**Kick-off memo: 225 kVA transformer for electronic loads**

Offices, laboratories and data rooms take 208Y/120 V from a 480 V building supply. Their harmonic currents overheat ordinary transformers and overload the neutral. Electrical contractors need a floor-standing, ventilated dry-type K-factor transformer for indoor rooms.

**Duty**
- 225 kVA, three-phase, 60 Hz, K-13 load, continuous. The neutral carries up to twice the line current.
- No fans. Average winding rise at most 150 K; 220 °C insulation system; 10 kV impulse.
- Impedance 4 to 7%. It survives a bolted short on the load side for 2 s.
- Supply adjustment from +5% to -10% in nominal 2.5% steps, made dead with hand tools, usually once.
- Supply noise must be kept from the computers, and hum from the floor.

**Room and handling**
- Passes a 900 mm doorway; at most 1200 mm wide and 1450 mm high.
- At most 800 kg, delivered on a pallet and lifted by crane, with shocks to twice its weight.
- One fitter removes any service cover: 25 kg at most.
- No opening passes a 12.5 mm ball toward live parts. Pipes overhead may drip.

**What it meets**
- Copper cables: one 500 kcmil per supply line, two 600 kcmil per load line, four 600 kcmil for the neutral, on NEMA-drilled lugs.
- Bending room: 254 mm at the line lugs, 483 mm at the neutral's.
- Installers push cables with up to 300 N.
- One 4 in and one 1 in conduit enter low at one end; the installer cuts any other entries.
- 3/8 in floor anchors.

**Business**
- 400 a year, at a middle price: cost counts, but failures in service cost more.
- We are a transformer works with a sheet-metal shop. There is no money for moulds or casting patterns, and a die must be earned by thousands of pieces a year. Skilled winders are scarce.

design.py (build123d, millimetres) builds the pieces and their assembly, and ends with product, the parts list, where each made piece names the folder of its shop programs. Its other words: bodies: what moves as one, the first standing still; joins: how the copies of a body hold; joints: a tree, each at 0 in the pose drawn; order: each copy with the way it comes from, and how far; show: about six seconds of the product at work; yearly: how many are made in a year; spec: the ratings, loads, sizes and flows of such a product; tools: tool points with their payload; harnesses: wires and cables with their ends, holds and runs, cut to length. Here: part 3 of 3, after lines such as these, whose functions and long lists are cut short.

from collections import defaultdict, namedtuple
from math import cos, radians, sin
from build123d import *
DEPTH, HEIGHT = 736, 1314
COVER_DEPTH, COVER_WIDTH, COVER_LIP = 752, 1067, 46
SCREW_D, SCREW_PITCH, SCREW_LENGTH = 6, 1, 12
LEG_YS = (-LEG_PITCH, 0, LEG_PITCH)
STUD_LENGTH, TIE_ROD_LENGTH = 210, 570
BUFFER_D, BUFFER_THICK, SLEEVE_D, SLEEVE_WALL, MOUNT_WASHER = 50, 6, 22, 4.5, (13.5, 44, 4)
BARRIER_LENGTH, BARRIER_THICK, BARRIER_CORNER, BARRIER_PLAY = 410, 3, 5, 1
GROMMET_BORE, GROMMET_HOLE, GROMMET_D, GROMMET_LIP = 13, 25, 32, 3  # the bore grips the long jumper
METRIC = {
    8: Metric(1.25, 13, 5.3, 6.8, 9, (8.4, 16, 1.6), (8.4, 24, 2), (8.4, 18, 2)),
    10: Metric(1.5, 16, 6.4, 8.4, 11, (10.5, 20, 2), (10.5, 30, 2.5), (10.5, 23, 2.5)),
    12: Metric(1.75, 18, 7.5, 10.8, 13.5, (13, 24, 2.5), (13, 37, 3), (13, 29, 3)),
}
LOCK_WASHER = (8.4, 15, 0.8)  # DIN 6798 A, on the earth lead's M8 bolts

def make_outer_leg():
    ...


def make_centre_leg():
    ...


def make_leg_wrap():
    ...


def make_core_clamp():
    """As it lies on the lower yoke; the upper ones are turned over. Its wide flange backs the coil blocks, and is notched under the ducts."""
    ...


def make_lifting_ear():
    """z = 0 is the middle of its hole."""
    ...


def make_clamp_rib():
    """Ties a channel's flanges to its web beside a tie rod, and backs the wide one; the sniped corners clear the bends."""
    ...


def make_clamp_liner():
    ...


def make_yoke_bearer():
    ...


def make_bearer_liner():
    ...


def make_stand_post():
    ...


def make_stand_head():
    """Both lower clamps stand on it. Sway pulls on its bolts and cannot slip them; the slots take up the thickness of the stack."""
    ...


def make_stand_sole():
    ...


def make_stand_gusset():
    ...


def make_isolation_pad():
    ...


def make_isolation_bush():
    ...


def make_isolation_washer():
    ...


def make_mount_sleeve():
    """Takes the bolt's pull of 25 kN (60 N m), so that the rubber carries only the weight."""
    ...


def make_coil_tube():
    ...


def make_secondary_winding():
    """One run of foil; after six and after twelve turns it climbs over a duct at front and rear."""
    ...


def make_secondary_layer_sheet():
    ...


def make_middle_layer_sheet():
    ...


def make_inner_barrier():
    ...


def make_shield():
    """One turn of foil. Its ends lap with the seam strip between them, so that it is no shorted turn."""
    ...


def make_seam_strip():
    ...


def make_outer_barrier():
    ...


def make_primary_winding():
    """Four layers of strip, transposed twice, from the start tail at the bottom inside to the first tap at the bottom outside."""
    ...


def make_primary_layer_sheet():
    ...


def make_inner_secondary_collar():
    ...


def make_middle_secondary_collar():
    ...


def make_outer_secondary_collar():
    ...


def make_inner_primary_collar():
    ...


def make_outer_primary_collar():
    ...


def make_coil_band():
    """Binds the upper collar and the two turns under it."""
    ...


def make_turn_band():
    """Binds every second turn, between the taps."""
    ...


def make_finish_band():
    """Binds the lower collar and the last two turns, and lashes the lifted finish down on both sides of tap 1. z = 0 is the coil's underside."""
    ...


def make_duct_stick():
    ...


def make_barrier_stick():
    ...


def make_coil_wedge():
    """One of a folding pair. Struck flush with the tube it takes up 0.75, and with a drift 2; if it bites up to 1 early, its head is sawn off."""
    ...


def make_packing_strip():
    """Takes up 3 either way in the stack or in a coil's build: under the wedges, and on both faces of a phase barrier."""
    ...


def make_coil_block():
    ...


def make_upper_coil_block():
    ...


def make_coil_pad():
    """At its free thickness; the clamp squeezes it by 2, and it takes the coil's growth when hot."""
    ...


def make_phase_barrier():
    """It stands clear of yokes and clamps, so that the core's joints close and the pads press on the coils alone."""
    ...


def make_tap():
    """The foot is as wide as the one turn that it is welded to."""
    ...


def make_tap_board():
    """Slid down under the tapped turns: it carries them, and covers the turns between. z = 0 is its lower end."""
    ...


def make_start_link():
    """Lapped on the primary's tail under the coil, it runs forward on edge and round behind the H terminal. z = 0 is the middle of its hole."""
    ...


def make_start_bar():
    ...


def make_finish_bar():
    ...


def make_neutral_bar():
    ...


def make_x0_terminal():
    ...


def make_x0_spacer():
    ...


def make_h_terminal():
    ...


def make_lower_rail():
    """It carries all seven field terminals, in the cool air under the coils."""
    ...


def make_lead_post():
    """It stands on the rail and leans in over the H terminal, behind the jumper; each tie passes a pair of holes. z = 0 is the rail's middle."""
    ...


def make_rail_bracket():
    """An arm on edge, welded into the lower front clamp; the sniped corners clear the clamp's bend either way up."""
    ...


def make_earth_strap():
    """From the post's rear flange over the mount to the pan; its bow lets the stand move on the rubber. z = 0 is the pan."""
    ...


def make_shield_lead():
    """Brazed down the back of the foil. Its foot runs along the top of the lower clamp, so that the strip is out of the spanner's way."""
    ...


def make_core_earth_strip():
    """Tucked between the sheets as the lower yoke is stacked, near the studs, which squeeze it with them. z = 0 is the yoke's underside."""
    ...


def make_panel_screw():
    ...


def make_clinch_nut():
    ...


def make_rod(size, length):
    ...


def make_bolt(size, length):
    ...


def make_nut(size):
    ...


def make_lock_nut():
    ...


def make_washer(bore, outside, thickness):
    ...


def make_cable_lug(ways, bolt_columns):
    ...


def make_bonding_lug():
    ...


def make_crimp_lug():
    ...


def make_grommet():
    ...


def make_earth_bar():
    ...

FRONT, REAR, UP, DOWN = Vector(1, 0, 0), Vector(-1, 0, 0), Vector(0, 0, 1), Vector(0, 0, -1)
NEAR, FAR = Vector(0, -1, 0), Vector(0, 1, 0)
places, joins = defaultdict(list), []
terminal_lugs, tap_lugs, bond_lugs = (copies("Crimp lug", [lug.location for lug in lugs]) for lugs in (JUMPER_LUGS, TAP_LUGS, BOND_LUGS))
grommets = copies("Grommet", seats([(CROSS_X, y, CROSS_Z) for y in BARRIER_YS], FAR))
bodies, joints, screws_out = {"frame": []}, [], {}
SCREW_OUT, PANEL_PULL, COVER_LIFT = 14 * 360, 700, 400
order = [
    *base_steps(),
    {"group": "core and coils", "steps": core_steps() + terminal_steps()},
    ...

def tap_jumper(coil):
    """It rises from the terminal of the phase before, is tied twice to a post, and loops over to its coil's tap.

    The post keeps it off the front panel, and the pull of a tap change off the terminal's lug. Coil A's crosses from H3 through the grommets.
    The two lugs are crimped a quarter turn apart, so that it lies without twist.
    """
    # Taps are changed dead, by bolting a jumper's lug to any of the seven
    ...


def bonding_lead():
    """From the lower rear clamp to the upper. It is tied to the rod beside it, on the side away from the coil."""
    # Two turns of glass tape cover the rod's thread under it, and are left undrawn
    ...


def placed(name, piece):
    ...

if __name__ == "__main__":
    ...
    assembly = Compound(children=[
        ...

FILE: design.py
        *placed("Outer leg", make_outer_leg()),  # Outer leg
        *placed("Centre leg", make_centre_leg()),  # Centre leg
        *placed("Leg wrap", make_leg_wrap()),  # Leg wrap
        *placed("Core clamp", make_core_clamp()),  # Core clamp
        *placed("Clamp rib", make_clamp_rib()),  # Clamp rib
        *placed("Lifting ear", make_lifting_ear()),  # Lifting ear
        *placed("Yoke bearer", make_yoke_bearer()),  # Yoke bearer
        *placed("Stand post", make_stand_post()),  # Stand post
        *placed("Stand head", make_stand_head()),  # Stand head
        *placed("Stand sole", make_stand_sole()),  # Stand sole
        *placed("Stand gusset", make_stand_gusset()),  # Stand gusset
        *placed("Rail bracket", make_rail_bracket()),  # Rail bracket
        *placed("Isolation pad", make_isolation_pad()),  # Isolation pad
        *placed("Isolation washer", make_isolation_washer()),  # Isolation washer
        *placed("Isolation bush", make_isolation_bush()),  # Isolation bush
        *placed("Mount sleeve", make_mount_sleeve()),  # Mount sleeve
        *placed("Clamp liner", make_clamp_liner()),  # Clamp liner
        *placed("Bearer liner", make_bearer_liner()),  # Bearer liner
        *placed("Coil wedge", make_coil_wedge()),  # Coil wedge
        *placed("Packing strip", make_packing_strip()),  # Packing strip
        *placed("Phase barrier", make_phase_barrier()),  # Phase barrier
        *placed("Lower rail", make_lower_rail()),  # Lower rail

        *placed("X0 spacer", make_x0_spacer()),  # X0 spacer
        *placed("Lead post", make_lead_post()),  # Lead post
        *placed("Duct stick", make_duct_stick()),  # Duct stick
        *placed("Barrier stick", make_barrier_stick()),  # Barrier stick
        *placed("Coil block", make_coil_block()),  # Coil block
        *placed("Upper coil block", make_upper_coil_block()),  # Upper coil block
        *placed("Coil pad", make_coil_pad()),  # Coil pad
        *placed("Coil tube", make_coil_tube()),  # Coil tube
        *placed("Inner barrier", make_inner_barrier()),  # Inner barrier
        *placed("Outer barrier", make_outer_barrier()),  # Outer barrier
        *placed("Coil band", make_coil_band()),  # Coil band
        *placed("Turn band", make_turn_band()),  # Turn band
        *placed("Finish band", make_finish_band()),  # Finish band
        *placed("Inner secondary collar", make_inner_secondary_collar()),  # Inner secondary collar
        *placed("Middle secondary collar", make_middle_secondary_collar()),  # Middle secondary collar
        *placed("Outer secondary collar", make_outer_secondary_collar()),  # Outer secondary collar
        *placed("Inner primary collar", make_inner_primary_collar()),  # Inner primary collar
        *placed("Outer primary collar", make_outer_primary_collar()),  # Outer primary collar
        *placed("Secondary winding", make_secondary_winding()),  # Secondary winding
        *placed("Primary winding", make_primary_winding()),  # Primary winding
        *placed("Secondary layer sheet", make_secondary_layer_sheet()),  # Secondary layer sheet
        *placed("Middle layer sheet", make_middle_layer_sheet()),  # Middle layer sheet
        *placed("Primary layer sheet", make_primary_layer_sheet()),  # Primary layer sheet
        *placed("Tap", make_tap()),  # Tap
        *placed("Tap board", make_tap_board()),  # Tap board
        *placed("Start link", make_start_link()),  # Start link
        *placed("Start bar", make_start_bar()),  # Start bar
        *placed("Finish bar", make_finish_bar()),  # Finish bar
        *placed("Neutral bar", make_neutral_bar()),  # Neutral bar
        *placed("X0 terminal", make_x0_terminal()),  # X0 terminal
        *placed("H terminal", make_h_terminal()),  # H terminal
        *placed("Shield", make_shield()),  # Shield
        *placed("Seam strip", make_seam_strip()),  # Seam strip
        *placed("Shield lead", make_shield_lead()),  # Shield lead
        *placed("Earth strap", make_earth_strap()),  # Earth strap
        *placed("Core earth strip", make_core_earth_strip()),  # Core earth strip
        *placed("Cable lug", make_cable_lug(1, 1)),  # Cable lug
        *placed("Two-way lug", make_cable_lug(2, 1)),  # Two-way lug
        *placed("Four-way lug", make_cable_lug(4, 2)),  # Four-way lug
        *placed("Bonding lug", make_bonding_lug()),  # Bonding lug
        *placed("Earth bar", make_earth_bar()),  # Earth bar
        *placed("Crimp lug", make_crimp_lug()),  # Crimp lug
        *placed("Grommet", make_grommet()),  # Grommet
        *placed("Panel screw", make_panel_screw()),  # Panel screw
        *placed("Clinch nut", make_clinch_nut()),  # Clinch nut
        *placed("Yoke stud", make_rod(12, STUD_LENGTH)),  # Yoke stud
        *placed("Tie rod", make_rod(12, TIE_ROD_LENGTH)),  # Tie rod
        *placed("Bolt M8x20", make_bolt(8, 20)),  # Bolt M8x20
        *placed("Bolt M8x25", make_bolt(8, 25)),  # Bolt M8x25
        *placed("Bolt M8x30", make_bolt(8, 30)),  # Bolt M8x30
        *placed("Bolt M8x35", make_bolt(8, 35)),  # Bolt M8x35
        *placed("Bolt M10x25", make_bolt(10, 25)),  # Bolt M10x25
        *placed("Bolt M10x35", make_bolt(10, 35)),  # Bolt M10x35
        *placed("Bolt M10x40", make_bolt(10, 40)),  # Bolt M10x40
        *placed("Bolt M10x45", make_bolt(10, 45)),  # Bolt M10x45
        *placed("Bolt M10x50", make_bolt(10, 50)),  # Bolt M10x50
        *placed("Bolt M10x90", make_bolt(10, 90)),  # Bolt M10x90
        *placed("Bolt M12x35", make_bolt(12, 35)),  # Bolt M12x35
        *placed("Bolt M12x45", make_bolt(12, 45)),  # Bolt M12x45
        *placed("Bolt M12x60", make_bolt(12, 60)),  # Bolt M12x60
        *placed("Nut M8", make_nut(8)),  # Nut M8
        *placed("Nut M10", make_nut(10)),  # Nut M10
        *placed("Nut M12", make_nut(12)),  # Nut M12
        *placed("Lock nut M12", make_lock_nut()),  # Lock nut M12
        *placed("Washer M8", make_washer(*METRIC[8].washer)),  # Washer M8
        *placed("Washer M10", make_washer(*METRIC[10].washer)),  # Washer M10
        *placed("Washer M12", make_washer(*METRIC[12].washer)),  # Washer M12
        *placed("Wide washer M8", make_washer(*METRIC[8].wide)),  # Wide washer M8
        *placed("Wide washer M10", make_washer(*METRIC[10].wide)),  # Wide washer M10
        *placed("Wide washer M12", make_washer(*METRIC[12].wide)),  # Wide washer M12
        *placed("Mount washer", make_washer(*MOUNT_WASHER)),  # Mount washer
        *placed("Conical washer M8", make_washer(*METRIC[8].conical)),  # Conical washer M8
        *placed("Conical washer M10", make_washer(*METRIC[10].conical)),  # Conical washer M10
        *placed("Conical washer M12", make_washer(*METRIC[12].conical)),  # Conical washer M12
        *placed("Lock washer M8", make_washer(*LOCK_WASHER)),  # Lock washer M8
    ])


def made(material, finish, *names, **more):
    return {name: {"folder": name.lower().replace(" ", "_"), "material": material, "finish": finish, **more} for name in names}


def hardware(prefix, standard, **more):
    return {name: {"bought": name.replace(prefix, standard), "finish": "zinc steel", **more} for name in places if name.startswith(prefix)}


GREY, SLATE, BLACK = "#9a9d99 paint", "#43464d paint", "#26231f paint"
RED, CREAM, AMBER = "#b5341f plastic", "#e3d3ac plastic", "#c9913a plastic"
CONNECTOR = {"material": "aluminium 6061-T6", "finish": "tin"}

product = {
    "name": "Dry-type K-factor transformer, 225 kVA",
    "yearly": 400,
    "pieces": {
        **made("mild steel S235", GREY, "Foot", "Fork bar"),
        **made("steel DC01", GREY, "Floor pan", "Entry side", "Plain side", "Access panel", "Cover", "Outlet guard", "Guard ledge"),
        **made("aluminium 5052-H32", "aluminium", "Nameplate"),
        **made("grain-oriented electrical steel", SLATE, "Yoke", "Earthed yoke", "Outer leg", "Centre leg"),
        **made("mild steel S235", BLACK, "Core clamp", "Clamp rib", "Lifting ear", "Rail bracket", "Yoke bearer"),
        **made("mild steel S235", BLACK, "Stand post", "Stand sole", "Stand head", "Stand gusset"),
        **made("mild steel S235", "zinc steel", "Mount sleeve"),
        **made("rubber CR", "black rubber", "Isolation pad", "Isolation bush", "Isolation washer"),
        **made("silicone", "black rubber", "Coil pad"),
        # Boards and sticks at the hot coils are of grades certified for 220 C insulation systems
        **made("GRP laminate, 220 C grade", RED, "Clamp liner", "Bearer liner", "Coil wedge", "Coil block", "Phase barrier"),
        **made("GRP laminate, 220 C grade", RED, "Upper coil block", "Packing strip", "Tap board"),
        **made("GPO-3 laminate", RED, "Lower rail", "X0 spacer", "Lead post"),
        **made("pultruded GRP, 220 C grade", CREAM, "Duct stick", "Barrier stick"),
        **made("aramid paper", AMBER, "Seam strip"),
        **made("insulation winding", AMBER, "Secondary layer sheet", "Middle layer sheet", "Primary layer sheet"),
        **made("insulation winding", AMBER, "Leg wrap", "Coil tube", "Inner barrier", "Outer barrier", "Coil band", "Turn band", "Finish band"),
        **made("insulation winding", AMBER, "Inner secondary collar", "Middle secondary collar", "Outer secondary collar"),
        **made("insulation winding", AMBER, "Inner primary collar", "Outer primary collar"),
        **made("aluminium winding", CREAM, "Secondary winding", "Primary winding"),
        **made("aluminium 1350", "tin", "Tap", "Start link", "Start bar"),
        **made("aluminium 6101-T6", "tin", "Finish bar", "Neutral bar", "X0 terminal", "H terminal"),
        **made("copper ETP", "copper", "Shield", "Shield lead", flexible=True),  # foil and thin strip, wrapped on at the winder
        **made("copper ETP", "tin", "Earth strap", "Core earth strip"),
        "Cable lug": {"bought": "mechanical lug, NEMA two-hole, 600 kcmil 420 A", **CONNECTOR},
        "Two-way lug": {"bought": "mechanical lug, NEMA two-hole, 2 x 600 kcmil 840 A", **CONNECTOR},
        "Four-way lug": {"bought": "mechanical lug, NEMA four-hole, 4 x 600 kcmil 1680 A", **CONNECTOR},
        "Bonding lug": {"bought": "mechanical lug, one-hole, to 350 kcmil", **CONNECTOR},
        "Earth bar": {"bought": "earth terminal bar, four ways to 250 kcmil", **CONNECTOR},
        "Crimp lug": {"bought": "tinned crimp lug 70 mm2 M8", "material": "copper", "finish": "tin"},
        "Grommet": {"bought": f"silicone grommet, bore {GROMMET_BORE}, for a hole of {GROMMET_HOLE} in {BARRIER_THICK} mm",
                    "material": "silicone", "finish": "black rubber"},
        "Panel screw": {"bought": "serrated hexagon washer head screw M6x12", "material": "cold-heading steel C10C", "finish": "zinc steel",
                        "threads": [{"male": True, "d": SCREW_D, "pitch": SCREW_PITCH, "from": [0, 0, 0], "to": [0, 0, -SCREW_LENGTH]}]},
        "Clinch nut": {"bought": "CLINCH M6", "finish": "zinc steel"},
        "Yoke stud": {"bought": f"ROD M12x{STUD_LENGTH}", "finish": "zinc steel"},
        "Tie rod": {"bought": f"ROD M12x{TIE_ROD_LENGTH}", "finish": "zinc steel"},
        "Mount washer": {"bought": "extra large washer ISO 7094 M12", "material": "mild steel S235", "finish": "zinc steel"},
        **hardware("Bolt", "ISO4017"),
        **hardware("Nut", "ISO4032"),
        **hardware("Lock nut", "ISO7040"),
        **hardware("Washer", "ISO7089"),
        **hardware("Wide washer", "wide washer ISO 7093", material="mild steel S235"),
        # Conical washers are drawn flat, though they stay dished
        **hardware("Conical washer", "conical washer DIN 6796", material="spring steel"),
        # Lock washers are drawn pressed flat, without their teeth
        **hardware("Lock washer", "serrated lock washer DIN 6798 A", material="spring steel"),
    },
    "bodies": bodies,
    "joins": joins,
    "joints": joints,
    # Supply: 480 V, three phases, 271 A from the installer's breaker, through the side conduit to the lugs on H1, H2, H3.
    # Terminals: H3, X3, H2, X2, X0, H1, X1 from the left as one faces them; coil A is on the right.
    # Primary: a start link from each H terminal to its coil, 156 A; 70 mm2 jumpers from tap 3 of A, B, C to H3, H1, H2 close the delta.
    # Secondary: 208Y/120 V, 625 A from each foil's finish bar, which is X1, X2 or X3; the start bars meet on the 1250 A neutral, X0.
    # Phase: the windings are of opposite hands, so X1 - X0 follows H1 - H3 and lags H1 by 30 degrees (Dyn1).
    # Earth: a strip from each shield, one from the core and a lead from the upper clamps to the lower; then stand, strap, foot and earth bar.
    # Leads, each with two M8 crimp lugs:
    #   Tap jumper A   net H3   H3 to tap 3 of coil A      156 A, 175 A at most   70 mm2 black
    #   Tap jumper B   net H1   H1 to tap 3 of coil B      156 A, 175 A at most   70 mm2 black
    #   Tap jumper C   net H2   H2 to tap 3 of coil C      156 A, 175 A at most   70 mm2 black
    #   Clamp bond     net PE   lower to upper rear clamp  faults only            70 mm2 green-yellow
    # The installer brings conduits, bushings and cables: the supply to the H lugs, the load to the X lugs, the earths to the earth bar,
    # and a jumper from the bonding lug on X0 to the earth bar, unless the neutral is earthed at the first breaker.
    # Air: in between the feet and through the pan's slots, up the coils' ducts, through the guards and out under the cover.
    "harnesses": [*map(tap_jumper, range(len(LEG_YS))), bonding_lead()],
    "order": order,
    "show": [
        {"move": {**screws_out["front panel"], **screws_out["rear panel"], **screws_out["cover"]}, "seconds": 1.5},
        {"move": {"cover": COVER_LIFT}, "seconds": 1.5},
        {"move": {"front panel": PANEL_PULL}, "seconds": 1.5},
        {"move": {"rear panel": PANEL_PULL}, "seconds": 1.5},
    ],
    "spec": {
        "size": [COVER_DEPTH, COVER_WIDTH, HEIGHT],
        "grams": 744000,
        "volts": 480, "amps": 625,  # the primary's volts and the secondary's current
        "ka": 11.4,  # a bolted fault on the secondary, at the least impedance within tolerance, 5.5%
        "watts_lost": 5200,  # hot, at full K-13 load
        "hz": 60, "bil_kv": 10, "cooling": "AN",
        "ip": 20,  # with the conduits in their holes; no gap in the pan or the guards passes a ball of 12.5
        "loads": [
            {"on": "Two-way lug-2", "newtons": 300, "way": FRONT},  # a load cable is trained across the X terminal's flat
            {"on": "Two-way lug-2", "newtons": 400, "way": FAR},  # pushed off its start bar by a fault of 23 kA peak
            {"on": "Cable lug-2", "newtons": 300, "way": DOWN},  # a supply cable is trained into its lug
            {"on": "Cable lug-3", "newtons": 300, "way": REAR},  # the same, across the terminal's flat
            {"on": "Four-way lug-1", "newtons": 300, "way": FAR},  # a neutral cable is pushed home
        ],
        "mates": [
            *[[f"{piece}-{k}", "NEMA pad 2"] for piece in ("H terminal", "Finish bar") for k in (1, 2, 3)],
            ["X0 terminal-1", "NEMA pad 4"],
            ["Cable lug-1", "NEMA lug 2"],
            ["Two-way lug-1", "NEMA lug 2"],
            ["Four-way lug-1", "NEMA lug 4"],
            ["Crimp lug-4", "lug M8"],
        ],
        "swap": {"pull": FRONT, "grip": "Access panel-1", "release": "screws", "live": False, "tools": True},
    },
}
